We need a self-driving wheeled robot that patrols electrical substations, so nobody has to walk the yard at night reading gauges and hunting for hot joints. It follows a stored route and aims a zoom camera and a thermal camera at set points. When it's done it drives to its dock and charges itself. The yards already have 50 mm magnetic tape with RFID tags along the paths. The dock will have sprung contacts, and we'll position them to suit you. Plan on 120 robots a year.

It lives outdoors, so IP55. It has to get through 700 mm gates, turn on the spot inside a 1 m circle and stay under 1.25 m tall wherever the cameras point. They should look from at least 0.8 m up, all the way round without unwinding, and from 30° below level to straight up. They mustn't drop if the power goes. Patrol speed is 1 m/s, for five hours on a charge. There are 20° ramps, where it can slow down but has to hold if it stops, and 50 mm kerbs. People work around it, so it needs a stop button that halts it within half a metre on the flat. Keep it under 100 kg, and let four people lift it into a van. The battery has to come out without stripping the robot.

We're a sheet-metal and machining shop. We have no moulds or casting dies and won't be buying any for this. Two fitters will build about ten a month, so they need to get at everything with ordinary tools.

The designer's answer:

**1. Loads to design for**

I estimate the mass at 80 kg, but size the drives at 90 kg because such estimates grow. On 20° the slope asks 90 × 9.81 × sin 20° × 0.12 m = 36 N m at the wheels. Kerbs taken with a run-up will jolt the upper parts, so I allow 3 g there; posts and spindle are still to be checked for it.

**2. Turning inside a metre**

A steered axle loses. With a 290 mm wheelbase and 40° of lock, its turning radius is 290/tan 40° = 346 mm. Adding the lid's half width of 245 mm already makes a circle of nearly 1.2 m, before its corners are counted. Four fixed, driven wheels turn about the robot's middle. The farthest corner is the antenna bracket, 266 mm out and 360 mm back, so the circle is 0.90 m.

Skidding round costs torque, which sets track against wheelbase. At 460 and 290 mm and a grip of 0.7, each wheel needs 0.7 × 883 N × 290/460 × 0.12 m / 4 = 11.7 N m. A wheelbase of 460 mm would need 18.5. The short wheelbase has a price: with the centre of mass estimated at 309 mm up, the robot tips at atan(145/309) = 25°.

**3. Wheel drives that leave room for the battery**

Each wheel has a 200 W servo motor and a 40:1 right-angle reducer: 0.64 × 40 × 0.8 = 20 N m. On 20° the lower axle bears 89% of the load on the wheels, so each lower wheel needs 16 N m.

Motor and reducer in line are 134 + 72 = 206 mm long. Two would need 412 mm, and the frame is 348 mm wide inside. The motors therefore stand upright, leaving 204 mm between the reducers for a 176 mm battery.

Skid loads must not reach the reducer. A C45 axle runs in two 6204 bearings in a turned housing. Turning on the ramp, a lower wheel carries 368 N and 258 N sideways, which puts about 2.6 kN on the outer bearing; its static rating is about 6.5 kN. The axle is weakest at the hub's keyway: 33 N m / 450 mm³ = 73 MPa, about 150 with the keyway's notch; C45 bears some 250 in rotating bending.

The brakes hold 0.35 × 40 / 0.8 = 17.5 N m a wheel, since gear loss helps them. The lightly loaded upper wheels grip for at least 7 N m, so the lower pair must hold 29. It has 35, or 31 with weak brakes.

**4. A body that is only a skin**

A 3 mm steel channel carries the wheels, battery and switchgear. Two bulkheads and a tray close it. Around it sits a 2 mm aluminium tub, with the wheel units bolted through both walls. Making the tub carry everything would put the wheel loads into 2 mm sheet beside its weather seams.

The column stands on four 20 mm posts that rise from the tray through the lid, so the lid's gasket carries none of the camera head.

**5. The battery goes down**

A side door would open onto wheels and motors, and a top door onto tray and column. The pack stands on a 4 mm steel belly plate with 14 screws. A lifting table lowers it, on leads long enough to unplug outside. At 36 V × 50 Ah / 300 W it runs 6 h.

The belly plate also carries both tape sensors, on the axle lines, where a change of slope hardly alters their height. They sit 51 and 40 mm above the ground and read from 10 to 60 mm.

**6. Two cameras that always agree**

Separate tilt drives would need matching. One hollow shaft with a pod keyed to each end points both cameras together. If the 7.5 kg of moving parts centres on the pods' middle, 39 mm behind the axis, the unbalance is 2.9 N m.

A belt drive would need a brake to hold that without power. A single-start worm of module 1.25 with a 60-tooth wheel has a lead angle of 4.5° and locks if friction stays above 0.073. Pan and tilt each have such a drive. At 600 rpm the stepper gives 0.3 × 60 × 0.45 = 8 N m, and pan is rated at 4, peak 6. Tilt turns at half that speed, where the stepper is stronger; it is rated at 6, peak 8.

Pan turns on two 6906 bearings, 44 mm apart, round a fixed hollow spindle. An 18-way slip ring lets it turn endlessly. Pins stop tilt 3° beyond each end of its range.

**7. Rain, heat and stopping**

Foam gaskets are squeezed to solid stops, so a fitter cannot crush them. Air enters at the nose and leaves at the tail, through louvres, filter and foam duct.

The stop button cuts pan, tilt and charging arm at once. The wheels ramp down at 1.5 m/s²; after 1 s a relay cuts their power and drops the brakes. Dropping the brakes at speed would be harsher: the front pair alone gives 2 × 17.5 / 0.12 / 90 = 3.2 m/s².

On ramps even 1.5 m/s² would lift the upper wheels. There the drivers are set to 0.4 m/s², which ends the ramps' 0.3 m/s in 0.75 s, before the relay drops the brakes. The robot may enter a ramp, or speed up after it, only once all four drivers have confirmed their new rate; that interlock isn't in the model yet.

The dock contacts ride on an 80 mm push rod. Drawn in, their head leaves 25 mm to the wall for a finger, and a diode keeps the bare contacts dead.

**How the pieces are made**

- Tub, lid, column and covers: 5052 sheet, laser cut, folded, TIG welded and powder coated. The lid's facets are split into sheets that the brake can fold.
- Frame, bulkheads and tray: 3 mm S235, laser cut, folded and zinc plated.
- Axles, housings, hubs and spindle: turned, with bearing and seal seats finished in one holding where they must run true.
- Neck, head floor, worm brackets and pod caps: milled 6061.
- Pod tubes: sawn from one extrusion, whose ribs take the cap screws.
- Gaskets: die-cut on steel-rule dies.
- Bought: motors, reducers, worm sets, battery, drivers, computer, cameras, lamps, slip ring, tyres, bearings and seals.

**Assembly and service**

1. Weld and coat the body parts. Fit the fans and antenna bracket, then lower the wired frame into the tub.
2. Bolt each axle unit through the walls to its reducer; add the motors.
3. Fit the charging arm, lift in the belly plate with the battery, and lower in the tray.
4. Close the lid, plugging its leads in through its hatch. Add wheels and column.
5. Build the head on the column. The harness climbs inside column and spindle, and the camera leads run through the tilt shaft.
6. Slide on the pods, then fit the cameras from the front.

Three sealed plugs behind the column's side covers part the head, panel and stop leads. Hatches reach the control board with its fuses, and the head's board; the main fuses lie behind the tail's louvre panel.

**Check against the brief**

- 700 mm gate: met, 545 mm over the tyres.
- 1 m turning circle: met, 0.90 m with the charging arm in.
- Height under 1.25 m: met, about 1.10 m at worst, with the pods 30° down.
- Cameras 0.8 m up: met, 0.90 m at the lowest aim.
- View all round, 30° down to straight up: met, except where the antenna rod crosses the picture toward the rear right; a shorter rod must clear it.
- Cameras hold without power: not shown. The worm's grease promises friction of 0.10 or less, not above 0.073, and vibration could lower it, so to be tested; if the pods creep, tilt needs a brake.
- 1 m/s: met, 3600 rpm / 40 / 60 × π × 0.24 m = 1.13 m/s.
- Five hours: 6 h calculated at 300 W, 4.8 h with a pack aged to 80%. It needs a larger one unless the draw proves under 288 W; to be tested.
- 20° ramps: climbed on paper, at 0.3 m/s; holding isn't sure. Margins are thin: 31 N m of weak brake against 29, and 5° to tipping. Without gear loss the brakes give only 25, so the reducers' loss must be measured. At 80 kg the upper wheels lift at 41.5 N m. Uphill the lower pair's drivers stop at 40; downhill gear loss helps them to 64, and a stop at 1.5 m/s² would take 80 × (9.81 × sin 20° + 1.5) × 0.12 = 47. At the ramps' 0.4 m/s² it takes 80 × (9.81 × sin 20° + 0.4) × 0.12 = 36, and 0.3² / (2 × 0.4) = 0.11 m. The 41.5 rests on an estimated centre of mass, whose height must be measured. To be tested.
- 50 mm kerb: missed at a crawl, where I expect about 29 mm. With a run-up of 0.5 to 0.9 m/s, to be tested; the stored route lifts the ramps' limits on speed and stopping there, since they set in at 5° and the robot leans 10° once its front wheels are up. A stop at 1.5 m/s² then takes 31 N m, and the upper wheels lift at 43. Larger wheels would change the whole chassis, so I ask the buyer: may we lay aluminium wedges, 250 mm long for an 11° slope, at the kerbs on the route, and run the tape over them? Release for routes with kerbs waits for the answer.
- Stop in 0.5 m: 1.13² / (2 × 1.5) = 0.43 m, leaving 0.06 s for relay and drivers to react, which their data must confirm; to be tested.
- Under 100 kg: met by estimate; to be weighed.
- Lift by four: met, with four handles at about 20 kg each.
- Battery out without stripping: met, but the pack is 168 mm high and the belly only 66 mm up, so the robot must stand on a raised rack over the lifting table.
- Tape and tags: met. The rear sensor, 40 mm up, is the lowest point and the first to be knocked, so a guard must be added.
- Self-charging: the contacts stand 122 mm above the ground. Each is only 22 mm wide, so docking accuracy is to be tested. Below 0 °C the pack mustn't be charged, so it still needs a heater.
- IP55: to be tested; the louvres are the likeliest leak.
- No moulds or casting dies: met, though the pod tubes need an extrusion die and the gaskets steel-rule dies.
- Ordinary tools: missed at the three lock nuts in the head, which need slotted sockets; hexagon nuts must replace them, unless the buyer accepts the sockets.
- Ten a month: not shown. Two fitters have about four man-days for each robot, so the first build must be timed.

design.py (build123d, millimetres) builds the pieces and their assembly, and ends with product, the parts list, where each made piece names the folder of its shop programs. Its other words: bodies: what moves as one, the first standing still; joins: how the copies of a body hold; joints: a tree, each at 0 in the pose drawn; stops: copies that meet at the end of a range; couples: gears, screws, belts and cables; rolls: how it runs on the floor; cables: drawn only; order: each copy with the way it comes from, and how far; show: about six seconds of the product at work; along: threaded on before the wire is fixed; yearly: how many are made in a year; spec: the ratings, loads, sizes and flows of such a product; drives: what moves each axis; tools: tool points with their payload; unit: two parts of one bought reducer or screw. Part 1 of 6:

FILE: design.py
"""Wheeled substation inspection robot: four driven wheels, a pan-tilt camera head and a charging arm."""
from functools import cache
from math import acos, asin, atan, atan2, cos, degrees, hypot, pi, radians, sin, tan

from build123d import *


# ---------------------------------------------------------------- fasteners and fits
PITCH = {3: 0.5, 4: 0.7, 5: 0.8, 6: 1.0}
GROMMET, WAY_GROMMET, BAR_GROMMET, DRAIN, GROMMET_LIP = (9, 12, 15), (30, 36, 42), (7.5, 11, 14), (5, 8, 11), 1.5  # bore, groove and flange
CLEAR = {3: 3.4, 4: 4.5, 5: 5.5, 6: 6.6}
CLINCH_HOLE = {3: 4.2, 4: 5.4, 5: 6.4, 6: 8.7}
STANDOFF_HOLE = {3: 4.2, 4: 7.1, 5: 7.1}
STEM, STEM_PITCH, STEM_HOLE = 12, 1.5, 12.4  # glands, vents and lamp stems, M12 x 1.5
PANEL_SOCKET, PANEL_SOCKET_HOLE, PANEL_SOCKET_H = 16, 16.4, 13  # M12 sockets to IEC 61076-2-101, with a rear thread M16 x 1.5
KEYS = {  # parallel keys by their shaft: width, height, and depth in shaft and hub
    18: (6, 6, 3.5, 2.8), 30: (8, 7, 4, 3.3),  # DIN 6885-1
    20: (6, 4, 2.5, 1.6),  # DIN 6885-3, the low form for hollow shafts
}
KEY_GRIP = 0.03  # how tight a key's P9 seat is
DOWEL_SLOT = (2, 0.02)
LEAD_IN, SLIP, GRIP = 0.5, 0.03, 0.015  # chamfer; play of a hub on its shaft; how tight an N7 seat holds a bearing
JOURNAL, FLOAT, SHIM = 0.01, 0.01, 0.5  # how far a k6 journal and a sliding H7 seat are over size; the mean of the shim rings that set a shaft's end float
STUD_LONG, BACKING_T = 15, 4  # self-clinching studs; steel plates that spread a load over the body sheet
FOAM = {  # closed-cell EPDM: its thickness as cut, and the gap that solid stops leave it
    "lid": (6, 4), "hatch": (6, 4), "foot": (2.5, 1.6), "panel": (3, 2), "cover": (4, 2.6), "pod": (3, 2), "duct": (12, 8.5),
}
RUBBER = (1, 0.8)  # flat EPDM gaskets, as cut and as screwed down
HATCHES, HATCH_LAP = {"lid": (190, 104), "head": (108, 66)}, 17  # service openings, and how far their covers lap
SKIN, SEAM = 2, 0.3  # body sheet; what each edge of a welded seam stands back
STEEL = 3  # frame sheet
TUBE, TUBE_WALL = 25, 2  # square tube of trim and antenna bracket

# ---------------------------------------------------------------- tub and nose
TUB_HALF, FLOOR_Z, KINK_Z, RIM_Z, RIM_FLANGE = 180, 71, 134, 296, 22
CHIN_Y, KINK_Y, BROW_Y = -300, -327, -312
TAIL_Y, CORNER_T = 335, 4  # plates that carry the lid's gasket round the rim's corners
RIM_ENDS = {"front": (164, -296), "rear": (162, 311)}  # where the end's flange and the side's flange stop short of each corner
NOSE_TOP, NOSE_LOW, NOSE_CHIN = (98, -345.5, 254), (119, -356.5, 120), (97, -340, 79)
NOSE_ROOT_HALF, NOSE_ROOT_TOP, NOSE_ROOT_LOW = 136, 275, 75
PANEL_T, LOUVRE, LOUVRE_X, LOUVRE_PITCH, LOUVRE_ROWS = 1.5, (48, 10, 4.5), 35, 16.5, 6
LOUVRE_PANEL = [(-116, -64), (116, -64), (96, 64), (-96, 64)]
LOUVRE_SCREWS = [(-100, -55), (100, -55), (82, 55), (-82, 55)]
FAN_PLATE, FAN_POSTS, FAN_POST_LONG = (140, 108, 3), [(0, -46), (0, 46)], 10
FILTER, DUCT_LUG = (128, 96, 8), 20
VENT_WINDOW, FAN, FAN_T, FAN_HOLES = (144, 112), 80, 25, 71.5
NOSE_OPENING, REAR_VENT_Z = 226, 218
HANDLE_Y, HANDLE_Z, HANDLE_SPAN, HANDLE_OUT, HANDLE_D, HANDLE_R = 184, 269, 96, 54, 10, 16
HANDLE_PLATE = (120, 20)
DRAINS, NOSE_DRAINS, NOSE_DRAIN_D = [(0, -290), (0, 310)], [(-60, -308), (60, -308)], 6
BRACKET_Y, BRACKET_LONG, BRACKET_DOWN, BRACKET_HOLES = 185, 70, 15, (-16, 0, 16)
FLOOR_SENSORS = {  # they hang under the floor: size, span of the studs, place and size of the socket
    "guide": ((204, 30, 15), 220, 95, (8, 26)), "RFID": ((44, 44, 15), 60, 0, (10, 12)),
}
RFID_AT, GUIDE_Z, GUIDE_STUD_LONG = (148, 270), 40, 30  # two nuts on each stud set the rear guide bar 35 to 46 above the track
BELLY_OPENING, BELLY_Y, BELLY_LAP, BELLY_SCREW_OUT, BELLY_PITCH = (212, 416), -50, 21, 12, 88  # the battery comes out downward
WELL_DRAIN, WELL_DRAIN_SEAT = (0, 120), 14  # drains the battery's well, between the pack and the rear guide bar
SWITCH_AT, GLAND_AT, RELEASE_AT = (147, 240), (-147, 150), (147, 185)  # on the rear wall

# ---------------------------------------------------------------- lid
LIP_Z, CREASE_Z, LID_Z = 287, 305, 373
LID_END, LID_END_HALF, TOP_END, TOP_END_HALF = 363, 172, 275, 184
LID_CORNER, LID_HALF, LID_WAIST = (229, 283), 245, (-175, 130)
TOP_HALF = 202
RAMP_HALF, RAMP_Y = 87, -225
SEAT_Z = RIM_Z + FOAM["lid"][1]
SEAT_OPENING = (172, -300, 322)  # half width, front, rear
BRACKET_SCREW_Y = [y + step for y in (-BRACKET_Y, BRACKET_Y) for step in BRACKET_HOLES]
LID_SCREW_X, LID_SCREW_Y = TUB_HALF + RIM_FLANGE / 2, (-285, 0, 285, *BRACKET_SCREW_Y)
LID_HATCH_Y, SOCKET_X = -138, 32  # the hatch over the control board; the sealed sockets under the column
CLIP, CLIP_BASE, SOCKET_CLIP_Y, SONAR_CLIPS = (18, 7), 1.5, -24, (100, (-30, 160))  # clamps that carry the lid's leads to its hatch
SONAR_AT = [(-134, -280), (134, -280), (-160, 282), (160, 282)]  # mouths of the holders
SONAR_D, SONAR_LONG, SONAR_FLAT, SONAR_PAD = 38, 78, 14, (24, 64, 8)
SONAR_BARREL, SONAR_BORE, SONAR_OUTLET = (20, 24), 44, 10  # the lead leaves the barrel's back and turns down behind it
SONAR_SET, SONAR_LEAD, SONAR_PAD_AT, SONAR_SCREWS = 17, 35, 44, (56, 68)  # from the mouth

# ---------------------------------------------------------------- wheels and their drives
TRACK, WHEELBASE, TYRE_D, TYRE_W, TREAD_PITCHES = 460, 290, 240, 85, 22
TREAD = [[(-7, 9), (1, 40), (7, 78)], [(2, 36), (8, 38), (14.5, 41)]]  # degrees round the tyre and over its crown
RIM_D, RIM_SEAT, RIM_BORE, RIM_W, RIM_WEB = 114, 101.6, 92, 72, 3  # 4 inch bead seat
AXLE_Z = TYRE_D / 2
WHEEL_MID = TRACK / 2 - TUB_HALF  # along the axle, from the tub's side
WHEEL_BOLTS, HUB_D, HUB_BOSS, HUB_FROM, HUB_TO = 58, 72, 32, 41, 65
HOUSING_D, HOUSING_FLANGE, HOUSING_FLANGE_T, HOUSING_TO, HOUSING_BOLTS = 60, 96, 7, 40, 80
HOUSING_RING, RING_GROOVE = 66, (2.7, 1.5)  # O-ring 64 x 2
AXLE_BEARING, AXLE_BEARING_AT, AXLE_SEAL = (20, 47, 14), (-1, 17), (28, 40, 7)  # 6204
AXLE_END_D, AXLE_FROM, AXLE_TO, AXLE_THREAD, HUB_WASHER = 18, -45, 87, 12, 5
AXLE_KEY, AXLE_KEY_AT = 18, (-28, 52.5)
WALL_SHIM, TUB_BORE = 1, HOUSING_D + 2  # shims and wide holes take up the bends' tolerances between tub and frame
WALLS = SKIN + WALL_SHIM + STEEL
REDUCER, REDUCER_DEEP, REDUCER_TOP, REDUCER_RATIO = 80, 72, 60, 40
MOTOR_SOCKETS, COLLAR_SCREW = (66, 96, 123), (11, -10)
MOTOR, MOTOR_BOLTS, MOTOR_PILOT, MOTOR_SHAFT, MOTOR_STACK = 60, 70, 50, 14, (80, 32, 22)  # stator, brake, encoder

# ---------------------------------------------------------------- frame and electrics
TUB_INNER = TUB_HALF - SKIN
FRAME_HALF, FRAME_ENDS, FRAME_Z, FRAME_TOP = TUB_INNER - WALL_SHIM, (-280, 230), FLOOR_Z + SKIN, 258
DECK_Z = FRAME_Z + STEEL
BULKHEAD_Y, BULKHEAD_FLANGE, BULKHEAD_ARCH = (-260, 200), 28, (124, 157)
BATTERY, BATTERY_Y, BATTERY_FEET, SEAL_WASHER = (176, 330, 168), -80, (140, 260), (6.7, 11, 1)  # well forward: the robot's weight then lies midway between the axles
BATTERY_HANDLE, BATTERY_HANDLE_Y, BATTERY_DATA_X, BATTERY_SOCKET = (110, 25, 10), 120, -70, (12, 34)  # the sockets stand so far behind it, and so high
TRAY_HALF, TRAY_SKIRT, TRAY_SCREW_OUT = 100, 28, 17
TRAY_Z = FRAME_TOP + STEEL
TRAY_SCREWS = [(x, y) for y in (BULKHEAD_Y[0] - TRAY_SCREW_OUT, BULKHEAD_Y[1] + TRAY_SCREW_OUT) for x in (-85, 85)]
POSTS, POST_D, POST_SPIGOT = [(x, y) for y in (-18, 110) for x in (-60, 60)], 20, 14  # all four lie in view of the column's hatches
DRIVER, DRIVER_Y, DRIVER_Z, DRIVER_EARS = (76, 116, 34), 46, 155, 128
COMPUTER, COMPUTER_AT, COMPUTER_EARS = (92, 132, 55), (0, -240), (70, 144)
CONVERTER, CONVERTER_AT, ROUTER, ROUTER_AT, BOX_EARS = (52, 64, 34), (-46, 178), (52, 64, 24), (0, -58), 76
IMU, IMU_AT, IMU_EARS = (44, 22, 18), (0, 20), 34
RELAY, RELAY_AT, RELAY_EARS = (24, 100, 76), (78, -128), 112
EAR_T, WALL_EARS, SOCKET_PITCH, SOCKET_H = 3.5, 64, (12, 16), 6
CABLE_WAY = 60, 222
BOARD_T, BOARD_LIFT = 1.6, 10
CONTROL_BOARD, CONTROL_BOARD_AT, PLUG_H = (144, 96), (-19, LID_HATCH_Y), 7  # it passes the lid's hatch
CONTROL_PLUGS = {
    **{name: (-65, y) for name, y in (("right drivers", 32), ("right brakes", 18), ("front guide", 4), ("contactor", -7.5), ("push rod", -20), ("precharge", -32.5))},
    **{name: (65, y) for name, y in (("left drivers", 32), ("left brakes", 18), ("rear guide", 4), ("dock", -7.5), ("RFID", -19), ("release", -30.5))},
    **{name: (x, -41) for name, x in (("front right sonar", -54), ("computer", -38), ("front fan", -10), ("safety", 30), ("front left sonar", 54))},
    **{name: (x, 41) for name, x in (("rear right sonar", -54), ("battery", -41), ("supply", -25), ("head", -7), ("panel", 19), ("rear fan", 41), ("rear left sonar", 54))},
}
CONTACTOR_AT, FUSE_AT, BUSBAR_AT = (118, 200), (-118, 200), (0, 205)  # on the rear bulkhead, seen from behind
DIODE_AT, PRECHARGE_AT = (-114, 124), (114, 124)
ARM_Z, ARM_STROKE, ARM_ROD, ARM_ROD_X, ARM_ROD_LONG, ARM_NECK = 122, 80, 10, 42, 152, 8
ARM_GUIDE, ARM_HEAD, CONTACT, PUSH_ROD = (110, 60, 25), (110, 36, 16), (22, 28, 10), (28, 40, 150)
ARM_HEAD_AT, ARM_WALL_HOLE, WIPER = 25, 14, (10, 16, 4)  # drawn in, the head leaves a finger's gap to ISO 13854 before the wall
ARM_SCREWS = [(x, y) for x in (-44, 44) for y in (-21, 21)]
PUSH_ROD_SCREWS, CONTACT_WELL, LUG_T, LUG_REACH = [(0, -25), (0, 25)], (10, 6), 1, 9

# ---------------------------------------------------------------- antenna
MAST_X, MAST_Y, MAST_FOOT_X, MAST_TIP_X = -209, TAIL_Y + TUBE / 2, -125, -266
MAST_LOW, MAST_HIGH, MAST_SCREWS, MAST_VENT = 247, 390, (-138, -163), (5, 382)
MAST_PLATE, MAST_DRAIN = (48, 80), (5, 241)
ANTENNA_X, ANTENNA_D, ANTENNA_TOP, ANTENNA_STEM, RADIO_D, RADIO_TOP, RADIO_LONG = -238, 20, 1035, 16, 29, 330, 150

# ---------------------------------------------------------------- column
COLUMN_HALF, COLUMN_TOP, COLUMN_LEAN, COLUMN_FRONT = 84, 722, 4, -61.5
COLUMN_BACK, COLUMN_SHOULDER, COLUMN_TOP_BACK = 172, (190, 640), 156
FOOT_T, CAP_T, FOOT_Z = 6, 6, LID_Z + FOAM["foot"][1]
FOOT_OPENING, CAP_ACCESS, PANEL_WINDOW = (96, 50), 12, (124, 104)  # a driver reaches the column's screws through the cap
PANEL_Z, PANEL, FRAME_T, PANEL_FRAME, PANEL_OPENING = 543, (166, 161), 4, (166, 135), (130, 110)
PANEL_RISE, PANEL_STUDS = 6.5, [(x, y) for x in (-71, 71) for y in (-45, 45)]
BUTTONS, KEY_SWITCH, BUZZER, BUTTON_HOLE, BUZZER_HOLE = [(-32, 23), (-32, -32), (28, 24)], (31, -30), (49, 2), 22.4, 16.4
BEACON_Z, BEACON_D = 675, 56
STOP_Z = 570
TRIM_FRONT, TRIM_TOP, TRIM_END, TRIM_VENT_Z, TRIM_VENT_D = -3, 661, 180, 441, 6
COVER_DEEP, COVER_BACK = 20, (130, 179)
COVER_SCREWS = [(64, 611), (134, 611), (108, 400), (48, 400)]

# ---------------------------------------------------------------- pan axis
PAN_Y, FLANGE_Z, FLANGE_D, FLANGE_T, FLANGE_BOLTS, SPACER_D = 72, 748, 172, 6, 144, 14
NECK, NECK_H, NECK_BORE, NECK_SCREWS = 104, 48, 68, 82
NECK_PORT_Z = 784
NECK_ROOM, NECK_DOWEL, NECK_DOWELS = (92, 35), (5, 14), [(30, 46), (-30, -46)]  # hollowed from below; the dowels centre its seal
COLLAR_D, COLLAR_T, HEAD_Z = 92, 15, 818
SLEEVE = (57, 67, 62)  # bore, outside, and the spigots that carry its O-rings 62 x 2
SHAFT_D, SPINDLE_BORE, SPINDLE_FOOT, SPINDLE_BOLTS = 30, 18.5, (60, 8), 46
PAN_BEARING, PAN_BEARING_Z, PAN_SEAL, PAN_HUB_BOLTS = (30, 47, 9), (768, 812), (60, 72, 8), 76  # 6906
PAN_SPIGOT, PAN_LIP, PAN_NUT = 3, 43, (30, 45, 7)  # KM6 on M30 x 1.5
ENCODER, ENCODER_RING, ENCODER_BOLTS = (58, 7), (38, 8), 52  # the read head ends 2 short of the code ring, clear of the pan wheel's hub
HEAD_DECK_Z, HEAD_DECK_POSTS = 873, [(-22, 62), (-10, 107), (72, 98)]
HEAD_BOARD, HEAD_BOARD_AT, SLIP_RING_BOLTS = (96, 72), (18, 75), 35
HEAD_PLUGS = {
    "slip ring": (-25, -29), "Ethernet": (3, -29), "tilt encoder": (28, -29), "tilt motor": (-41, -16), "pan motor": (-41, 0), "pan encoder": (-41, 16),
    "zoom pod": (-20, 29), "thermal pod": (12, 29),
}

# ---------------------------------------------------------------- worm drives
MODULE, TEETH, WORM_D, BACKLASH = 1.25, 60, 16, 0.08
WORM_CENTRES = (MODULE * TEETH + WORM_D) / 2
WORM_LEAD, LEAD_ANGLE = pi * MODULE, degrees(atan(MODULE / WORM_D))
WORM_LONG, WORM_NECK, WORM_HEIGHT, WORM_BEARING, WORM_BEARING_AT = 24, 12.6, 23, (10, 22, 6), (-32, 26)  # 6900
WORM_STUB, WORM_END, CIRCLIP = 6, 43, (23, 1, 1.1)  # DIN 472 for a 22 bore: groove, thickness, width of the groove
COUPLING, COUPLING_AT, COUPLING_SCREWS = (16, 20), 35, (4, 16)
WHEEL_W, WHEEL_D, WHEEL_HUB = 12, 79, (44, 8)
STEPPER, STEPPER_LONG, STEPPER_BOLTS, STEPPER_SHAFT, STEPPER_REACH, SHAFT_FLAT = 42, 48, 31, 5, 18, 0.5  # NEMA 17
BRACKET_WALLS, BRACKET_BASE, BRACKET_H, BRACKET_INNER = (-35, -26, 26, 35, 53, 63), 6, 44, -14  # two walls for the bearings, one for the motor
BRACKET_SCREWS = [(14, -16), (14, 44)]
WHEEL_KEY, WHEEL_COLLAR, WHEEL_CLIP = 14, (34, 4), (28.6, 1.5, 1.6)  # the tilt wheel lies between a collar and a circlip DIN 471: groove, thickness, width of the groove

# ---------------------------------------------------------------- head housing and tilt axis
HEAD_HALF, SIDE_T, HEAD_FLOOR_T, HEAD_FRONT, HEAD_BACK, HEAD_CHAMFER = 85, 6, 10, -8, 198, (21, 9)
TILT_Y, TILT_Z, TILT_DOWN, BARREL_R, HEAD_BACK_R, CREASE, SIDE_BLEND = 35, 937, 5, 75, 45, 52, 2
HOOD_RIM, SILL, HEAD_HATCH_Z = (5, 6), (5, 3), 915  # width and thickness of the rims; width and height of the floor's sills
GREASE_PORTS = [(-19.5, 851), (19.5, 851)]
HEAD_INNER, HEAD_TOP, HEAD_FLOOR_Z = HEAD_HALF - SIDE_T, TILT_Z + BARREL_R, HEAD_Z + HEAD_FLOOR_T
HOOD_PORTS = [(HEAD_FRONT + 6, 842), (TILT_Y - BARREL_R + 6, TILT_Z), (100, HEAD_TOP - 6), (HEAD_BACK - 6, 960), (HEAD_BACK - 6, 905)]
FLOOR_SCREWS = [(y, HEAD_Z + HEAD_FLOOR_T / 2) for y in (25, 165)]
SIDE_DOWEL, SIDE_DOWEL_IN, SIDE_DOWELS = (4, 10), 3.5, [(y, FLOOR_SCREWS[0][1]) for y in (38, 152)]  # they line up the tilt bearings
TILT_RANGE, OVERRUN, STOP_PIN, FLANGE_PIN, STOP_R = (-30, 90), 3, (5, 16), (5, 18), 36  # the hard stops lie beyond the working range
TILT_BEARING, TILT_SEAL, CARTRIDGE, CARTRIDGE_SPIGOT = (25, 37, 7), (25, 33, 6), (60, 12), 44  # 6805
TILT_BORE, TILT_SLOT, SEAL_TRACK = 12, (44, 12), 24.95  # the bearings pass the seals' h9 tracks by hand
POD_SEAT, POD_KEY, POD_NUT, POD_RELIEF = 20, 12, (20, 32, 6), (18.4, 3)  # KM4 on M20 x 1

# ---------------------------------------------------------------- camera pods
POD_X, POD_FRONT, POD_LONG, POD_RISE = 160, -98, 274, 17  # the window's middle, from the tilt axis
CAP_OUTLINE, TUBE_OUTLINE = (64, -30, 38, -75), (60, -34, 36, -72)  # radius, end of the flank, half of the bottom, bottom
POD_CAP_T, POD_WALL, POD_FLANK, POD_FLOOR = 8, 2.5, 6, 5
POD_SHAFT_HOLE, POD_RIB, PIN_HOLE = POD_SEAT + 0.5, (10, 10), (4.2, 2.8)
POD_PORTS = [(-49, 25), (49, 25), (45, -48), (-45, -48)]
VISOR_OUT, VISOR_LOW, VISOR_T = 32, 3, 3
REAR_CAP_T, REAR_CAP_STEP, REAR_RIM_OUTLINE = 12, 6, (67, -31, 40, -78)  # a rim stands proud of the rear cap
WINDOWS, WINDOW_LIP, GLASS_T, GLASS_OVER = {"zoom": 78, "thermal": 54}, 2.5, 4, 8
WINDOW_SCREWS = 6  # they press the pane evenly onto its O-ring
SHIELD_T, SHIELD_EDGE, SHIELD_SCREWS = 1.5, 13, (60, 215)
CRADLE_SCREWS, CRADLE_Z, CAMERA_DROP = (55, 112), -16, 31
CAMERA_SCREWS = [(x, y) for x in (-15, 15) for y in (-25, 25)]
POD_FLANGE, POD_FLANGE_SCREWS = (58, 14), [(x, y) for x in (-20, 20) for y in (-10, 10)]
LAMP_D, LAMP_Z, LAMP_FRONT, LAMP_LONG, LAMP_STEM, LAMP_PIN = 58, -107, 30, {"zoom": 138, "thermal": 74}, 62, 88
LAMP_SCREW_AT, LED_CIRCLE, LED_CUP = 22, 25, (20, 6, 5)  # the screw behind the infrared lamp's bezel; mouth, floor and depth of the white lamp's three reflectors


# ================================================================ helpers
LOW = (Align.CENTER, Align.CENTER, Align.MIN)
HIGH = (Align.CENTER, Align.CENTER, Align.MAX)


def ring(d, count, start=0):
    """Points on a bolt circle."""
    return [(d / 2 * cos(radians(start + 360 * k / count)), d / 2 * sin(radians(start + 360 * k / count))) for k in range(count)]


def grid(w, h, x=0, y=0):
    """The corners of a rectangle about (x, y)."""
    return [(x + i * w / 2, y + j * h / 2) for j in (-1, 1) for i in (-1, 1)]


def pair(span, x=0, y=0):
    return [(x, y - span / 2), (x, y + span / 2)]


def level(z):
    return Plane.XY.offset(z)


def under(z):
    """A face at height z that looks down; its y is the piece's -y."""
    return Plane((0, 0, z), (1, 0, 0), (0, 0, -1))


def flank(x):
    """The face at x that looks along +x; its own axes are the piece's y and z."""
    return Plane.YZ.offset(x)


def wall(y):
    """The face at y that looks along -y; its own axes are the piece's x and z."""
    return Plane.XZ.offset(-y)


def spin(profile):
    """Revolves a list of (radius, z) about Z."""
    with BuildSketch(Plane.XZ) as section:
        Polygon(*profile, align=None)
    revolve(section.sketch, Axis.Z)


def slab(plane, outline, amount, radius=0, mode=Mode.ADD):
    """Extrudes a polygon, with rounded corners if asked."""
    with BuildSketch(plane) as section:
        Polygon(*outline, align=None)
        if radius:
            fillet(section.vertices(), radius)
    extrude(section.sketch, amount, dir=plane.z_dir, mode=mode)


def block(size, radius):
    with BuildSketch() as section:
        RectangleRounded(*size[:2], radius)
    extrude(section.sketch, size[2])


def window(plane, w, h, depth, at=(0, 0), radius=4):
    """A rectangular opening, from the plane inward."""
    a, b, d, c = grid(w, h, *at)
    slab(plane, [a, b, c, d], -depth, radius, Mode.SUBTRACT)


def holes(plane, points, d, depth):
    """Round holes, from the plane inward."""
    with Locations(plane), Locations(*points):
        Cylinder(d / 2, depth, align=HIGH, mode=Mode.SUBTRACT)


def bosses(plane, points, d, height):
    with Locations(plane), Locations(*points):
        Cylinder(d / 2, height, align=LOW)


def tapped(plane, points, size, depth):
    """Blind threads; the tap drill goes two pitches deeper."""
    holes(plane, points, size, depth)
    holes(plane, points, size - PITCH[size], depth + 2 * PITCH[size])


def drill_points(plane, points, d, depth):
    """The cones that a twist drill leaves under holes of that depth."""
    with Locations(plane.offset(-depth)), Locations(*points):
        Cone(0, d / 2, 0.3 * d, align=HIGH, mode=Mode.SUBTRACT)


def dowel_holes(plane, points, d, depth, flat=False):
    """Blind reamed holes for dowels that go in so deep; the drill goes further than the reamer."""
    holes(plane, points, d, depth + 0.5)
    holes(plane, points, d - 0.2, depth + 1)
    if not flat:
        drill_points(plane, points, d - 0.2, depth + 1)


def dowel_seats(plane, points, d, depth):
    """For a pair of dowels: a reamed hole locates the piece on the first, and a slot in line with both clocks it on the second."""
    (first, second), (longer, wider) = map(Vector, points), DOWEL_SLOT
    dowel_holes(plane, points[:1], d, depth, flat=True)
    with BuildSketch(plane) as slot:
        with Locations(second):
            SlotOverall(d + longer, d + wider, rotation=degrees(atan2(second.Y - first.Y, second.X - first.X)))
    extrude(slot.sketch, depth + 0.5, dir=-plane.z_dir, mode=Mode.SUBTRACT)


def screw_ports(section, points, r):
    """Round ribs in an extruded section, blended into its wall."""
    with Locations(*points):
        Circle(r)
    roots = [v for v in section.vertices() for x, y in points if abs(hypot(v.X - x, v.Y - y) - r) < 1e-4 and v.X < x + r - 1e-4]
    fillet(roots, 1)


def key_seat(d, z, length):
    """A key's seat on the +x side of a shaft along Z."""
    wide, high, deep, _ = KEYS[d]
    with BuildSketch(flank(d / 2 - deep)) as seat:
        with Locations((0, z)):
            SlotOverall(length, wide - KEY_GRIP, rotation=90)
    extrude(seat.sketch, high, mode=Mode.SUBTRACT)


def keyway(d, start, end):
    """A broached keyway on the +x side of a bore along Z."""
    wide, *_, room = KEYS[d]
    with Locations((0, 0, start)):
        Box(d / 2 + room, wide, end - start, align=(Align.MIN, Align.CENTER, Align.MIN), mode=Mode.SUBTRACT)


def bush(bore, outside, length, edge=0.3):
    """The section of a plain ring with broken edges."""
    r, R = bore / 2, outside / 2
    return [(r + edge, 0), (R - edge, 0), (R, edge), (R, length - edge), (R - edge, length), (r + edge, length), (r, length - edge), (r, edge)]


def across(points):
    """The outline of a facet that is symmetric about x = 0, from its +x half."""
    return [*points, *mirrored(points)]


def mirrored(points):
    return [(-x, y, z) for x, y, z in reversed(points)]


def between(a, b, z):
    """The y at height z on the line through a and b, each (y, z)."""
    return a[0] + (b[0] - a[0]) * (z - a[1]) / (b[1] - a[1])


def edges_of(facet):
    return list(zip(facet, facet[1:] + facet[:1]))


def normal_of(facet):
    return sum((a.cross(b) for a, b in edges_of(facet)), Vector()).normalized()


def inset(corners, normal, setbacks):
    """A plane polygon with each edge moved inward by its own setback."""
    inward = [normal.cross(b - a).normalized() for a, b in edges_of(corners)]
    moved = []
    for k, corner in enumerate(corners):
        m, n, p, q = inward[k - 1], inward[k], setbacks[k - 1], setbacks[k]
        c = m.dot(n)
        moved.append(corner + m * ((p - c * q) / (1 - c * c)) + n * ((q - c * p) / (1 - c * c)))
    return moved


def folded(facets, outward, t=SKIN, lands=(), others=()):
    """Folded sheet, bent at a radius of t. facets: corners of the outer faces; each folds from the first one before it
    with which it shares an edge, and other shared edges are open seams. outward: the side on which the first is seen.
    Edges that lie in one of the planes 'lands' are cut back until the sheet stands on that plane.
    others: facets of the sheets that are welded to this one, corner to corner."""
    own, facets = len(facets), [[Vector(p) for p in facet] for facet in (*facets, *others)]
    if normal_of(facets[0]).dot(Vector(outward)) < 0:
        facets[0].reverse()
    folds = []
    for k, facet in enumerate(facets[1:], 1):
        j, a, b = next((j, a, b) for j in range(k) for a, b in edges_of(facets[j]) if a in facet and b in facet)
        if (a, b) in edges_of(facet):
            facet.reverse()
        if k < own:
            folds.append((j, k, a, b))
    normals = [normal_of(facet) for facet in facets]

    def angle(j, k, a, b):
        return normals[j].get_signed_angle(normals[k], b - a)

    def setback(j, a, b):
        for k, other in enumerate(facets):
            if (b, a) in edges_of(other):
                half = tan(radians(angle(j, k, a, b)) / 2)
                if any({j, k} == {p, q} for p, q, *_ in folds):
                    return 2 * t * half if half > 0 else -t * half
                return (SEAM if k < own else 0.02) + t * max(half, 0)
        for land in lands:
            if all(abs(land.to_local_coords(p).Z) < 1e-6 for p in (a, b)):
                return max(t * normals[j].dot(land.z_dir), 0) / normals[j].cross(b - a).normalized().dot(land.z_dir)
        return 0

    flats = [inset(f, normals[j], [setback(j, a, b) for a, b in edges_of(f)]) for j, f in enumerate(facets[:own])]
    with BuildPart() as sheet:
        for flat, normal in zip(flats, normals):
            extrude(Face(Wire.make_polygon(flat)), t, dir=-normal)
        for j, k, a, b in folds:
            way, turn = (b - a).normalized(), angle(j, k, a, b)
            p, q = edges_of(flats[j])[facets[j].index(a)]
            r, s = edges_of(flats[k])[facets[k].index(b)]
            start, end = p + way * max((s - p).dot(way), 0), q + way * min((r - q).dot(way), 0)
            section = Face(Wire.make_polygon([start, end, end - normals[j] * t, start - normals[j] * t]))
            centre = start - normals[j] * (2 * t if turn > 0 else -t)
            revolve(section, Axis(centre, way if turn > 0 else -way), abs(turn))
    return sheet.part


def channel(section, y0, y1):
    """Facets of a bent strip from y0 to y1, through the corners (x, z) of its outer face."""
    return [[(a[0], y0, a[1]), (b[0], y0, b[1]), (b[0], y1, b[1]), (a[0], y1, a[1])] for a, b in zip(section, section[1:])]


def strip(section, half):
    """Facets of a bent strip that is 2 x half wide, through the corners (y, z) of its outer face."""
    return [across([(half, *a), (half, *b)]) for a, b in zip(section, section[1:])]


def mitred_tube(length, start, end, solid=False):
    """Square tube or bar along Z; each end's cut is turned by its mitre about Y."""
    with BuildPart() as tube:
        with BuildSketch(level(-TUBE)):
            RectangleRounded(TUBE, TUBE, 1)
            if not solid:
                Rectangle(TUBE - 2 * TUBE_WALL, TUBE - 2 * TUBE_WALL, mode=Mode.SUBTRACT)
        extrude(amount=length + 2 * TUBE)
        for z, mitre, keep in ((0, start, Keep.TOP), (length, end, Keep.BOTTOM)):
            split(bisect_by=Plane((0, 0, z), (0, 1, 0), (-sin(radians(mitre)), 0, cos(radians(mitre)))), keep=keep)
    return tube.part


# ================================================================ tub, nose and lid
def face_y(z):
    """The tub's front, at height z."""
    return between((KINK_Y, KINK_Z), (BROW_Y, RIM_Z) if z > KINK_Z else (CHIN_Y, FLOOR_Z), z)


def front_plane(a, b):
    """A forward face through a and b, each (y, z), b above a; its origin is midway."""
    return Plane((0, (a[0] + b[0]) / 2, (a[1] + b[1]) / 2), (1, 0, 0), (0, a[1] - b[1], b[0] - a[0]))


FACE, CHIN = front_plane((KINK_Y, KINK_Z), (BROW_Y, RIM_Z)), front_plane((CHIN_Y, FLOOR_Z), (KINK_Y, KINK_Z))
NOSE_FACE = front_plane(NOSE_LOW[1:], NOSE_TOP[1:])
REAR_WALL = Plane((0, TAIL_Y, 0), (-1, 0, 0), (0, 1, 0))  # seen from behind
REAR_VENT, ARM_FACE = (REAR_WALL.shift_origin((0, TAIL_Y, z)) for z in (REAR_VENT_Z, ARM_Z))
AXLES = [(y, AXLE_Z) for y in (-WHEELBASE / 2, WHEELBASE / 2)]
AXLE_SCREWS = [(y + u, z + v) for y, z in AXLES for u, v in ring(HOUSING_BOLTS, 4, 45)]
HANDLE_SCREWS = [(y + u, HANDLE_Z) for y in (-HANDLE_Y, HANDLE_Y) for u in (-HANDLE_SPAN / 2, HANDLE_SPAN / 2)]
LID_SCREWS = [(x, y) for x in (-LID_SCREW_X, LID_SCREW_X) for y in LID_SCREW_Y]
RFID_STUDS = pair(FLOOR_SENSORS["RFID"][1], *RFID_AT)
GUIDE_STUDS = grid(FLOOR_SENSORS["guide"][1], WHEELBASE)
FRONT_STUDS, REAR_STUDS = GUIDE_STUDS[:2], GUIDE_STUDS[2:]
GUIDE_SOCKETS = [(side * FLOOR_SENSORS["guide"][2], side * WHEELBASE / 2) for side in (-1, 1)]
BELLY_ROWS = [size + 2 * BELLY_SCREW_OUT for size in BELLY_OPENING]
BELLY_SCREWS = [*[p for k in (1, 3, 5) for p in grid(BELLY_ROWS[0], k * BELLY_PITCH, 0, BELLY_Y)], *pair(BELLY_ROWS[1], 0, BELLY_Y)]
BELLY_Z, CORNER_Z = FLOOR_Z - RUBBER[1] - BACKING_T, RIM_Z - CORNER_T


def belly_opening(z, t, screw_hole):
    window(level(z), *BELLY_OPENING, t, (0, BELLY_Y), 10)
    holes(level(z), BELLY_SCREWS, screw_hole, t)


def make_tub():
    side = [(TUB_HALF, y, z) for y, z in ((CHIN_Y, FLOOR_Z), (TAIL_Y, FLOOR_Z), (TAIL_Y, RIM_Z), (BROW_Y, RIM_Z), (KINK_Y, KINK_Z))]
    rim = channel([(TUB_HALF, RIM_Z - SKIN), (TUB_HALF + RIM_FLANGE, RIM_Z - SKIN)], BROW_Y, TAIL_Y)[0]
    side[2:4] = rim[3], rim[0]
    with BuildPart() as tub:
        add(folded([across(side[:2]), side, mirrored(side), rim, mirrored(rim)], (0, 0, -1)))
        sides = flank(TUB_HALF), 2 * TUB_HALF
        holes(sides[0], AXLES, TUB_BORE, sides[1])
        holes(sides[0], AXLE_SCREWS, 8, sides[1])
        holes(sides[0], HANDLE_SCREWS, CLEAR[5], sides[1])
        holes(level(RIM_Z), LID_SCREWS, CLEAR[5], SKIN)
        for points, d in ((RFID_STUDS, 4), ([RFID_AT], FLOOR_SENSORS["RFID"][3][0] + 0.5), (DRAINS, DRAIN[1])):
            holes(level(FRAME_Z), points, d, SKIN)
        belly_opening(FRAME_Z, SKIN, 7)
        for (_, y), way in zip(RIM_ENDS.values(), (-1, 1)):  # the flanges stop short of the corner plates
            window(level(RIM_Z), 3 * TUB_HALF, 4 * RIM_FLANGE, CORNER_T, (0, y + way * 2 * RIM_FLANGE), 0)
    return tub.part


def flange_ends(bend, half):
    """Cuts an end wall's flange back to its half width, down to the plane on which its bend begins."""
    for side in (-1, 1):
        window(bend.offset(RIM_FLANGE), 2 * RIM_FLANGE, 4 * RIM_FLANGE, RIM_FLANGE, (side * (half + RIM_FLANGE), 0), 0)


def make_rim_corner(end):
    """Lies on the edges of two walls, and is welded to both and to their flanges; its top is ground flush with these."""
    (x, y), edge = RIM_ENDS[end], TUB_HALF + RIM_FLANGE
    brow = face_y(RIM_Z - SKIN)
    outer = {"front": [(edge, brow - SKIN), (TUB_HALF + SKIN, brow - RIM_FLANGE), (x, brow - RIM_FLANGE), (x, brow + SKIN)],
             "rear": [(x + 6, TAIL_Y + RIM_FLANGE), (x, TAIL_Y + RIM_FLANGE), (x, TAIL_Y - SKIN)]}[end]
    with BuildPart() as corner:
        slab(Plane.XY, [(TUB_INNER, y), (edge, y), *outer], CORNER_T)
    return corner.part


def end_corners(face, y):
    """Notches that let an end wall clear the bends of the tub's floor."""
    for x in (-TUB_INNER, TUB_INNER):
        slab(face.shift_origin((x, y, FRAME_Z)).offset(1), ring(8, 4), -2 * SKIN, mode=Mode.SUBTRACT)


def make_tub_front():
    top = RIM_Z - SKIN
    section = [(face_y(FRAME_Z), FRAME_Z), (KINK_Y, KINK_Z), (face_y(top), top), (face_y(top) - RIM_FLANGE, top)]
    chin, face, rim = strip(section, TUB_INNER)
    brow = Plane((0, face_y(top), top), (1, 0, 0), FACE.y_dir)
    with BuildPart() as front:
        add(folded([face, chin, rim], (0, -1, 0), lands=[level(FRAME_Z)]))
        window(FACE.offset(5), NOSE_OPENING, 136, 15, (0, -21), 6)  # behind the nose
        window(CHIN.offset(5), NOSE_OPENING, 40, 15, (0, 26), 6)
        end_corners(CHIN, face_y(FRAME_Z))
        flange_ends(brow.offset(-SKIN * tan(radians(FACE.y_dir.get_angle(Vector(0, -1, 0))) / 2)), RIM_ENDS["front"][0])
    return front.part


def make_tub_rear():
    top = RIM_Z - SKIN
    with BuildPart() as rear:
        add(folded(strip([(TAIL_Y, FRAME_Z), (TAIL_Y, top), (TAIL_Y + RIM_FLANGE, top)], TUB_INNER), (0, 1, 0)))
        flange_ends(Plane((0, TAIL_Y, CORNER_Z)), RIM_ENDS["rear"][0])
        window(REAR_VENT, *VENT_WINDOW, SKIN)
        holes(REAR_VENT, LOUVRE_SCREWS, CLINCH_HOLE[5], SKIN)
        holes(ARM_FACE, ARM_SCREWS, CLEAR[5], SKIN)
        holes(ARM_FACE, [(-ARM_ROD_X, 0), (0, 0), (ARM_ROD_X, 0)], ARM_WALL_HOLE, SKIN)
        holes(wall(TAIL_Y - SKIN), [RELEASE_AT], PANEL_SOCKET_HOLE, SKIN)
        holes(wall(TAIL_Y - SKIN), [SWITCH_AT], BUTTON_HOLE, SKIN)
        holes(wall(TAIL_Y - SKIN), [GLAND_AT], STEM_HOLE, SKIN)
        holes(wall(TAIL_Y - SKIN), [(x, MAST_LOW) for x in MAST_SCREWS], CLEAR[6], SKIN)
        end_corners(REAR_WALL, TAIL_Y)
    return rear.part


def in_plane(a, b, c, y, z):
    """The point at y, z in the plane through a, b and c."""
    n = (Vector(b) - Vector(a)).cross(Vector(c) - Vector(a))
    return (a[0] - (n.Y * (y - a[1]) + n.Z * (z - a[2])) / n.X, y, z)


def make_nose():
    kink = (NOSE_ROOT_HALF, KINK_Y, KINK_Z)
    top = in_plane(NOSE_TOP, NOSE_LOW, kink, face_y(NOSE_ROOT_TOP), NOSE_ROOT_TOP)
    low = in_plane(NOSE_CHIN, NOSE_LOW, kink, face_y(NOSE_ROOT_LOW), NOSE_ROOT_LOW)
    cheek, jaw = [NOSE_LOW, NOSE_TOP, top, kink], [NOSE_CHIN, NOSE_LOW, kink, low]
    facets = [across([NOSE_LOW, NOSE_TOP]), across([NOSE_CHIN, NOSE_LOW]), across([low, NOSE_CHIN]), across([NOSE_TOP, top])]
    with BuildPart() as nose:
        add(folded([*facets, cheek, mirrored(cheek), jaw, mirrored(jaw)], (0, -1, 0), lands=[FACE, CHIN]))
        window(NOSE_FACE, *VENT_WINDOW, SKIN)
        holes(NOSE_FACE, LOUVRE_SCREWS, CLINCH_HOLE[5], SKIN)
        sole = front_plane(low[1:], NOSE_CHIN[1:])
        holes(sole, [(x, sole.origin.Y - y) for x, y in NOSE_DRAINS], NOSE_DRAIN_D, SKIN)  # at its lowest edge
    return nose.part


LOUVRES = [(x, (row - (LOUVRE_ROWS - 1) / 2) * LOUVRE_PITCH - 1) for x in (-LOUVRE_X, LOUVRE_X) for row in range(LOUVRE_ROWS)]


def make_louvre_panel():
    long, wide, high = LOUVRE
    with BuildPart() as hood:
        with BuildSketch(Plane.XZ.offset(wide / 2)):
            Polygon((-long / 2, 0), (long / 2, 0), (long / 2 - high, high), (high - long / 2, high), align=None)
        extrude(amount=-wide)
        split(bisect_by=Plane((0, wide / 2, 0), (1, 0, 0), (0, high, wide)), keep=Keep.BOTTOM)
    with BuildPart() as panel:
        slab(Plane.XY, LOUVRE_PANEL, PANEL_T)
        with Locations(*[(x, y, PANEL_T) for x, y in LOUVRES]):
            add(hood.part)
        with Locations(*LOUVRES):
            add(hood.part, mode=Mode.SUBTRACT)
        holes(level(PANEL_T), LOUVRE_SCREWS, CLEAR[5], PANEL_T)
        holes(level(PANEL_T), FAN_POSTS, STANDOFF_HOLE[4], PANEL_T)  # flush under the coat
    return panel.part


def make_louvre_gasket():
    t = RUBBER[0]
    with BuildPart() as gasket:
        slab(Plane.XY, LOUVRE_PANEL, t)
        window(level(t), *VENT_WINDOW, t)
        holes(level(t), LOUVRE_SCREWS, CLEAR[5], t)
    return gasket.part


def make_fan_plate():
    """Fan and filter come out with the louvre panel; a hand then reaches the fuses."""
    t = FAN_PLATE[2]
    with BuildPart() as plate:
        block(FAN_PLATE, 5)
        holes(level(t), [(0, 0)], FAN - 4, t)
        holes(level(t), [*grid(FAN_HOLES, FAN_HOLES), *FAN_POSTS], CLEAR[4], t)
    return plate.part


def filter_outline():
    with BuildSketch() as outline:
        RectangleRounded(*FILTER[:2], 4)
        with Locations(*FAN_POSTS):
            Circle(DUCT_LUG / 2, mode=Mode.SUBTRACT)
    return outline.sketch


def make_duct():
    """Seals the fan plate to the louvre panel, so that all air goes through louvres and filter; rain runs out by the lowest louvres."""
    t = FOAM["duct"][0]
    with BuildPart() as duct:
        block((*FAN_PLATE[:2], t), 5)
        extrude(filter_outline(), t, mode=Mode.SUBTRACT)
        with BuildSketch():  # it passes inside the standoffs
            for x, y in FAN_POSTS:
                add(SlotCenterPoint((x, 1.1 * y), (x, y), STANDOFF_HOLE[4], mode=Mode.PRIVATE))
        extrude(amount=t, mode=Mode.SUBTRACT)
    return duct.part


def make_filter():  # open-cell foam
    with BuildPart() as mat:
        extrude(filter_outline(), FILTER[2])
        holes(level(FILTER[2]), grid(FAN_HOLES, FAN_HOLES), 8, FILTER[2])  # for the heads of the fan's screws
    return mat.part


def make_lid_bracket():
    with BuildPart() as bracket:
        add(folded(channel([(RIM_FLANGE + 6, 0), (0, 0), (0, -BRACKET_DOWN)], -BRACKET_LONG / 2, BRACKET_LONG / 2), (0, 0, 1)))
        holes(Plane.XY, [(LID_SCREW_X - TUB_HALF, y) for y in BRACKET_HOLES], CLEAR[5], SKIN)
    return bracket.part


def make_handle():
    half = HANDLE_SPAN / 2
    with BuildPart() as handle:
        with BuildLine(Plane.XZ):
            FilletPolyline((-half, 0), (-half, HANDLE_OUT), (half, HANDLE_OUT), (half, 0), radius=HANDLE_R)
        with BuildSketch():
            with Locations((-half, 0)):
                Circle(HANDLE_D / 2)
        sweep()
        tapped(under(0), [(-half, 0), (half, 0)], 5, 12)
    return handle.part


def make_handle_plate():
    with BuildPart() as plate:
        block((*HANDLE_PLATE, BACKING_T), 3)
        holes(level(BACKING_T), [(-HANDLE_SPAN / 2, 0), (HANDLE_SPAN / 2, 0)], CLEAR[5], BACKING_T)
    return plate.part


def lid_plans():
    """The +x half of the lid from nose to tail: the corners of its lip, and those of its top."""
    x, y = LID_CORNER
    lip = [(LID_END_HALF, -LID_END), (x, -y), (LID_HALF, LID_WAIST[0]), (LID_HALF, LID_WAIST[1]), (x, y), (LID_END_HALF, LID_END)]
    front, rear = ((TOP_HALF - TOP_END_HALF) * (y - abs(waist)) / (LID_HALF - x) for waist in LID_WAIST)
    return lip, [(TOP_END_HALF, -TOP_END), (TOP_HALF, front - TOP_END), (TOP_HALF, TOP_END - rear), (TOP_END_HALF, TOP_END)]


def sonar_points(along):
    """Points on the lid, so far behind each sonar's mouth."""
    return [(x, y - s if y > 0 else y + s) for x, y in SONAR_AT for s in along]


def lid_facets():
    """The facets of the lid's middle sheet, of its left shoulder and of its tail."""
    lip, top = lid_plans()
    c, t = [(x, y, CREASE_Z) for x, y in lip], [(x, y, LID_Z) for x, y in top]
    notch, notch_top, notch_low = (RAMP_HALF, RAMP_Y, LID_Z), (RAMP_HALF, -TOP_END, LID_Z), (RAMP_HALF, -LID_END, CREASE_Z)
    lips = [[a, b, (*b[:2], LIP_Z), (*a[:2], LIP_Z)] for a, b in zip([notch_low, *c], c)]
    side = [*[[t[k], t[k + 1], c[k + 2], c[k + 1]] for k in range(3)], *lips[2:5]]
    corner = [[t[3], c[5], c[4]], lips[5]]
    return ([across([notch, notch_top, *t]), *side, *map(mirrored, side)],
            [[notch_top, t[0], c[0], notch_low], [t[0], c[1], c[0]], *lips[:2]],
            [across([t[3], c[5]]), *corner, *map(mirrored, corner), across([c[5], (*lip[5], LIP_Z)])])


def make_lid_shoulder(side):
    middle, shoulder, _ = lid_facets()
    return folded(shoulder if side > 0 else list(map(mirrored, shoulder)), (0, 0, 1), others=middle)


def make_lid_tail():
    middle, _, tail = lid_facets()
    return folded(tail, (0, 0, 1), others=middle)


LID_HATCH, LID_SOCKETS = Plane((0, LID_HATCH_Y, LID_Z)), [(x, PAN_Y) for x in (-SOCKET_X, 0, SOCKET_X)]


def hatch_screws(kind):
    w, h = (size + HATCH_LAP for size in HATCHES[kind])
    return grid(w, h) + (pair(h) if kind == "lid" else [])


def hatch_opening(face, kind):
    """The opening, and the holes of the standoffs that stop its cover."""
    window(face, *HATCHES[kind], SKIN, radius=10)
    holes(face, hatch_screws(kind), STANDOFF_HOLE[4], SKIN)


def make_hatch_cover(kind):
    with BuildPart() as cover:
        block((*[size + 2 * HATCH_LAP for size in HATCHES[kind]], SKIN), 8)
        holes(level(SKIN), hatch_screws(kind), CLEAR[4], SKIN)
    return cover.part

def make_hatch_gasket(kind):
    t = FOAM["hatch"][0]
    with BuildPart() as gasket:
        block((*[size + 2 * HATCH_LAP for size in HATCHES[kind]], t), 8)
        window(level(t), *HATCHES[kind], t, radius=10)
        holes(level(t), hatch_screws(kind), STANDOFF_HOLE[4], t)
    return gasket.part


def make_lid():
    middle, shoulder, tail = lid_facets()
    with BuildPart() as lid:
        add(folded(middle, (0, 0, 1), others=[*shoulder, *map(mirrored, shoulder), *tail]))
        hatch_opening(LID_HATCH, "lid")
        holes(level(LID_Z), POSTS, POST_SPIGOT + 1, SKIN)
        holes(level(LID_Z), LID_SOCKETS, PANEL_SOCKET_HOLE, SKIN)
        holes(level(LID_Z), sonar_points(SONAR_SCREWS), CLEAR[4], SKIN)
        holes(level(LID_Z), sonar_points([SONAR_LEAD]), GROMMET[1], SKIN)
    return lid.part


def make_lid_ramp():
    with BuildPart() as ramp:
        add(folded(strip([(RAMP_Y - 3 * SEAM, LID_Z), (-LID_END, CREASE_Z), (-LID_END, LIP_Z)], RAMP_HALF), (0, 0, 1)))
    return ramp.part


def make_lid_cheek():
    """Closes the step between the ramp and a shoulder of the lid."""
    top, drop = LID_Z - SKIN - 0.1, SKIN * hypot(TOP_END - LID_END, LID_Z - CREASE_Z) / (LID_END - TOP_END) + 0.1
    slope = (-LID_END, CREASE_Z - drop), (-TOP_END, LID_Z - drop)
    low = SEAT_Z + SKIN + 3
    with BuildPart() as cheek:
        slab(Plane.YZ, [(between(*slope, low), low), (-LID_END + 14, low), (RAMP_Y, top - 6), (RAMP_Y, top), (between(*slope, top) + 1, top)], SKIN)
    return cheek.part


def make_lid_seat():
    outline = [Vector(p) for p in across([(x, y, 0) for x, y in lid_plans()[0]])]
    half, front, rear = SEAT_OPENING
    with BuildPart() as seat:
        slab(Plane.XY, [(p.X, p.Y) for p in inset(outline, Vector(0, 0, 1), [SKIN] * len(outline))], SKIN)
        window(level(SKIN), 2 * half, rear - front, SKIN, (0, (front + rear) / 2), 12)
        holes(level(SKIN), LID_SCREWS, STANDOFF_HOLE[5], SKIN)
    return seat.part


def make_lid_gasket():
    edge, t = TUB_HALF + RIM_FLANGE, FOAM["lid"][0]
    half = [(TUB_HALF, BROW_Y - RIM_FLANGE + 2, 0), (edge, BROW_Y, 0), (edge, RIM_ENDS["rear"][1], 0), (RIM_ENDS["rear"][0] + 6, TAIL_Y + RIM_FLANGE, 0)]
    with BuildPart() as gasket:
        slab(Plane.XY, [p[:2] for p in across(half)], t, 10)
        window(level(t), 2 * TUB_HALF, TAIL_Y - BROW_Y, t, (0, (TAIL_Y + BROW_Y) / 2), 16)
        holes(level(t), LID_SCREWS, 8, t)
    return gasket.part


SONAR_OUTSIDE = [(SONAR_D / 2 - 2, -SONAR_LONG), (SONAR_D / 2, 2 - SONAR_LONG), (SONAR_D / 2, -LEAD_IN), (SONAR_D / 2 - LEAD_IN, 0)]
SONAR_INSIDE = [(SONAR_BARREL[0] / 2, -SONAR_BORE), (SONAR_BARREL[0] / 2, -LEAD_IN), (SONAR_BARREL[0] / 2 + LEAD_IN, 0)]
SONAR_UNDER = Plane((0, -SONAR_FLAT, 0), (1, 0, 0), (0, -1, 0))


def make_sonar_holder():
    """The sensor is pushed in behind its lead, without turning, and a set screw under the pad holds it."""
    with BuildPart() as holder:
        spin([(0, -SONAR_LONG), *SONAR_OUTSIDE, *reversed(SONAR_INSIDE), (0, -SONAR_BORE)])
        split(bisect_by=SONAR_UNDER, keep=Keep.BOTTOM)
        tapped(SONAR_UNDER, [(0, -s) for s in SONAR_SCREWS], 4, 12)
        holes(SONAR_UNDER, [(0, -SONAR_SET)], 4, SONAR_FLAT)
        holes(SONAR_UNDER, [(0, -SONAR_LEAD)], SONAR_OUTLET, SONAR_FLAT)
    return holder.part


def make_sonar_pad():
    """The holder's flat covers its whole width, which leaves 4 of sealed land beside the grommet."""
    wide, long, t = SONAR_PAD
    with BuildPart() as pad:
        with BuildSketch():
            with Locations((0, -SONAR_PAD_AT)):
                RectangleRounded(wide, long, 4)
        extrude(amount=t)
        holes(level(t), [(0, -s) for s in SONAR_SCREWS], CLEAR[4], t)
        holes(level(t), [(0, -SONAR_LEAD)], GROMMET[2] + 1, t)
    return pad.part


# ================================================================ antenna bracket and column trim
CORNER = 45 - COLUMN_LEAN / 2
TRIM_POST_Y = TRIM_FRONT + TUBE / 2  # its middle, on the lid
TRIM_BAR_Z = TRIM_TOP - TUBE / 2
TRIM_CORNER_Y = TRIM_POST_Y + (TRIM_BAR_Z - LID_Z) * tan(radians(COLUMN_LEAN))
TUBES = {  # length along the middle, mitres at start and end; solid where a screw or nut clamps it
    "mast foot": (MAST_FOOT_X - MAST_X, 45, 0, True),
    "mast post": (MAST_HIGH - MAST_LOW, 45, 45),
    "mast arm": (MAST_X - MAST_TIP_X, 45, 0, True),
    "trim post": ((TRIM_BAR_Z - LID_Z) / cos(radians(COLUMN_LEAN)), COLUMN_LEAN, -CORNER),
    "trim bar": (TRIM_END - TRIM_CORNER_Y, CORNER, 0),
}
MAST_FOOT_HOLES = [(0, x - MAST_X) for x in MAST_SCREWS]
MAST_ARM_HOLE = (0, MAST_X - ANTENNA_X)
MAST_DRAIN_FACE = Plane((-TUBE / 2, 0, MAST_DRAIN[1] - MAST_LOW), (0, 1, 0), (-1, 0, 0))


def make_mast_foot():
    with BuildPart() as foot:
        add(mitred_tube(*TUBES["mast foot"]))
        holes(wall(-TUBE / 2), MAST_FOOT_HOLES, CLEAR[6], TUBE)
    return foot.part


def make_mast_post():
    with BuildPart() as post:
        add(mitred_tube(*TUBES["mast post"]))
        holes(wall(-TUBE / 2), [(0, MAST_VENT[1] - MAST_LOW)], MAST_VENT[0], TUBE_WALL)  # vents the tube while it is welded shut
        holes(MAST_DRAIN_FACE, [(0, 0)], MAST_DRAIN[0], TUBE_WALL)  # lets rain out at the foot of the mitre
    return post.part


def make_mast_arm():
    with BuildPart() as arm:
        add(mitred_tube(*TUBES["mast arm"]))
        holes(flank(TUBE / 2), [MAST_ARM_HOLE], ANTENNA_STEM + 0.5, TUBE)  # N connector
    return arm.part


def make_mast_plate():
    half = (MAST_SCREWS[0] - MAST_SCREWS[1]) / 2
    with BuildPart() as plate:
        block((*MAST_PLATE, BACKING_T), 5)
        holes(level(BACKING_T), [(-half, 0), (half, 0)], CLEAR[6], BACKING_T)
    return plate.part


TRIM_VENT = Plane((-TUBE / 2, 0, TRIM_VENT_Z - LID_Z), (0, 1, 0), (-1, 0, 0))


def make_trim_post():
    with BuildPart() as post:
        add(mitred_tube(*TUBES["trim post"]))
        holes(TRIM_VENT, [(0, 0)], TRIM_VENT_D, TUBE_WALL)  # vents the tube in the oven; a plug then shuts it
    return post.part


def make_trim_bar():
    return mitred_tube(*TUBES["trim bar"])


# ================================================================ column
def column_y(z, foot=COLUMN_FRONT):
    """The y at height z of an edge that leans with the column."""
    return foot + (z - LID_Z) * tan(radians(COLUMN_LEAN))


def column_face(z):
    return front_plane((column_y(z - 1), z - 1), (column_y(z + 1), z + 1))


PANEL_FACE, BEACON_FACE = column_face(PANEL_Z), column_face(BEACON_Z)
COLUMN_REAR = [(COLUMN_BACK, LID_Z), COLUMN_SHOULDER, (COLUMN_TOP_BACK, COLUMN_TOP)]
STOP_FACE = Plane((0, between(*COLUMN_REAR[:2], STOP_Z), STOP_Z), (-1, 0, 0), (0, COLUMN_SHOULDER[1] - LID_Z, COLUMN_BACK - COLUMN_SHOULDER[0]))
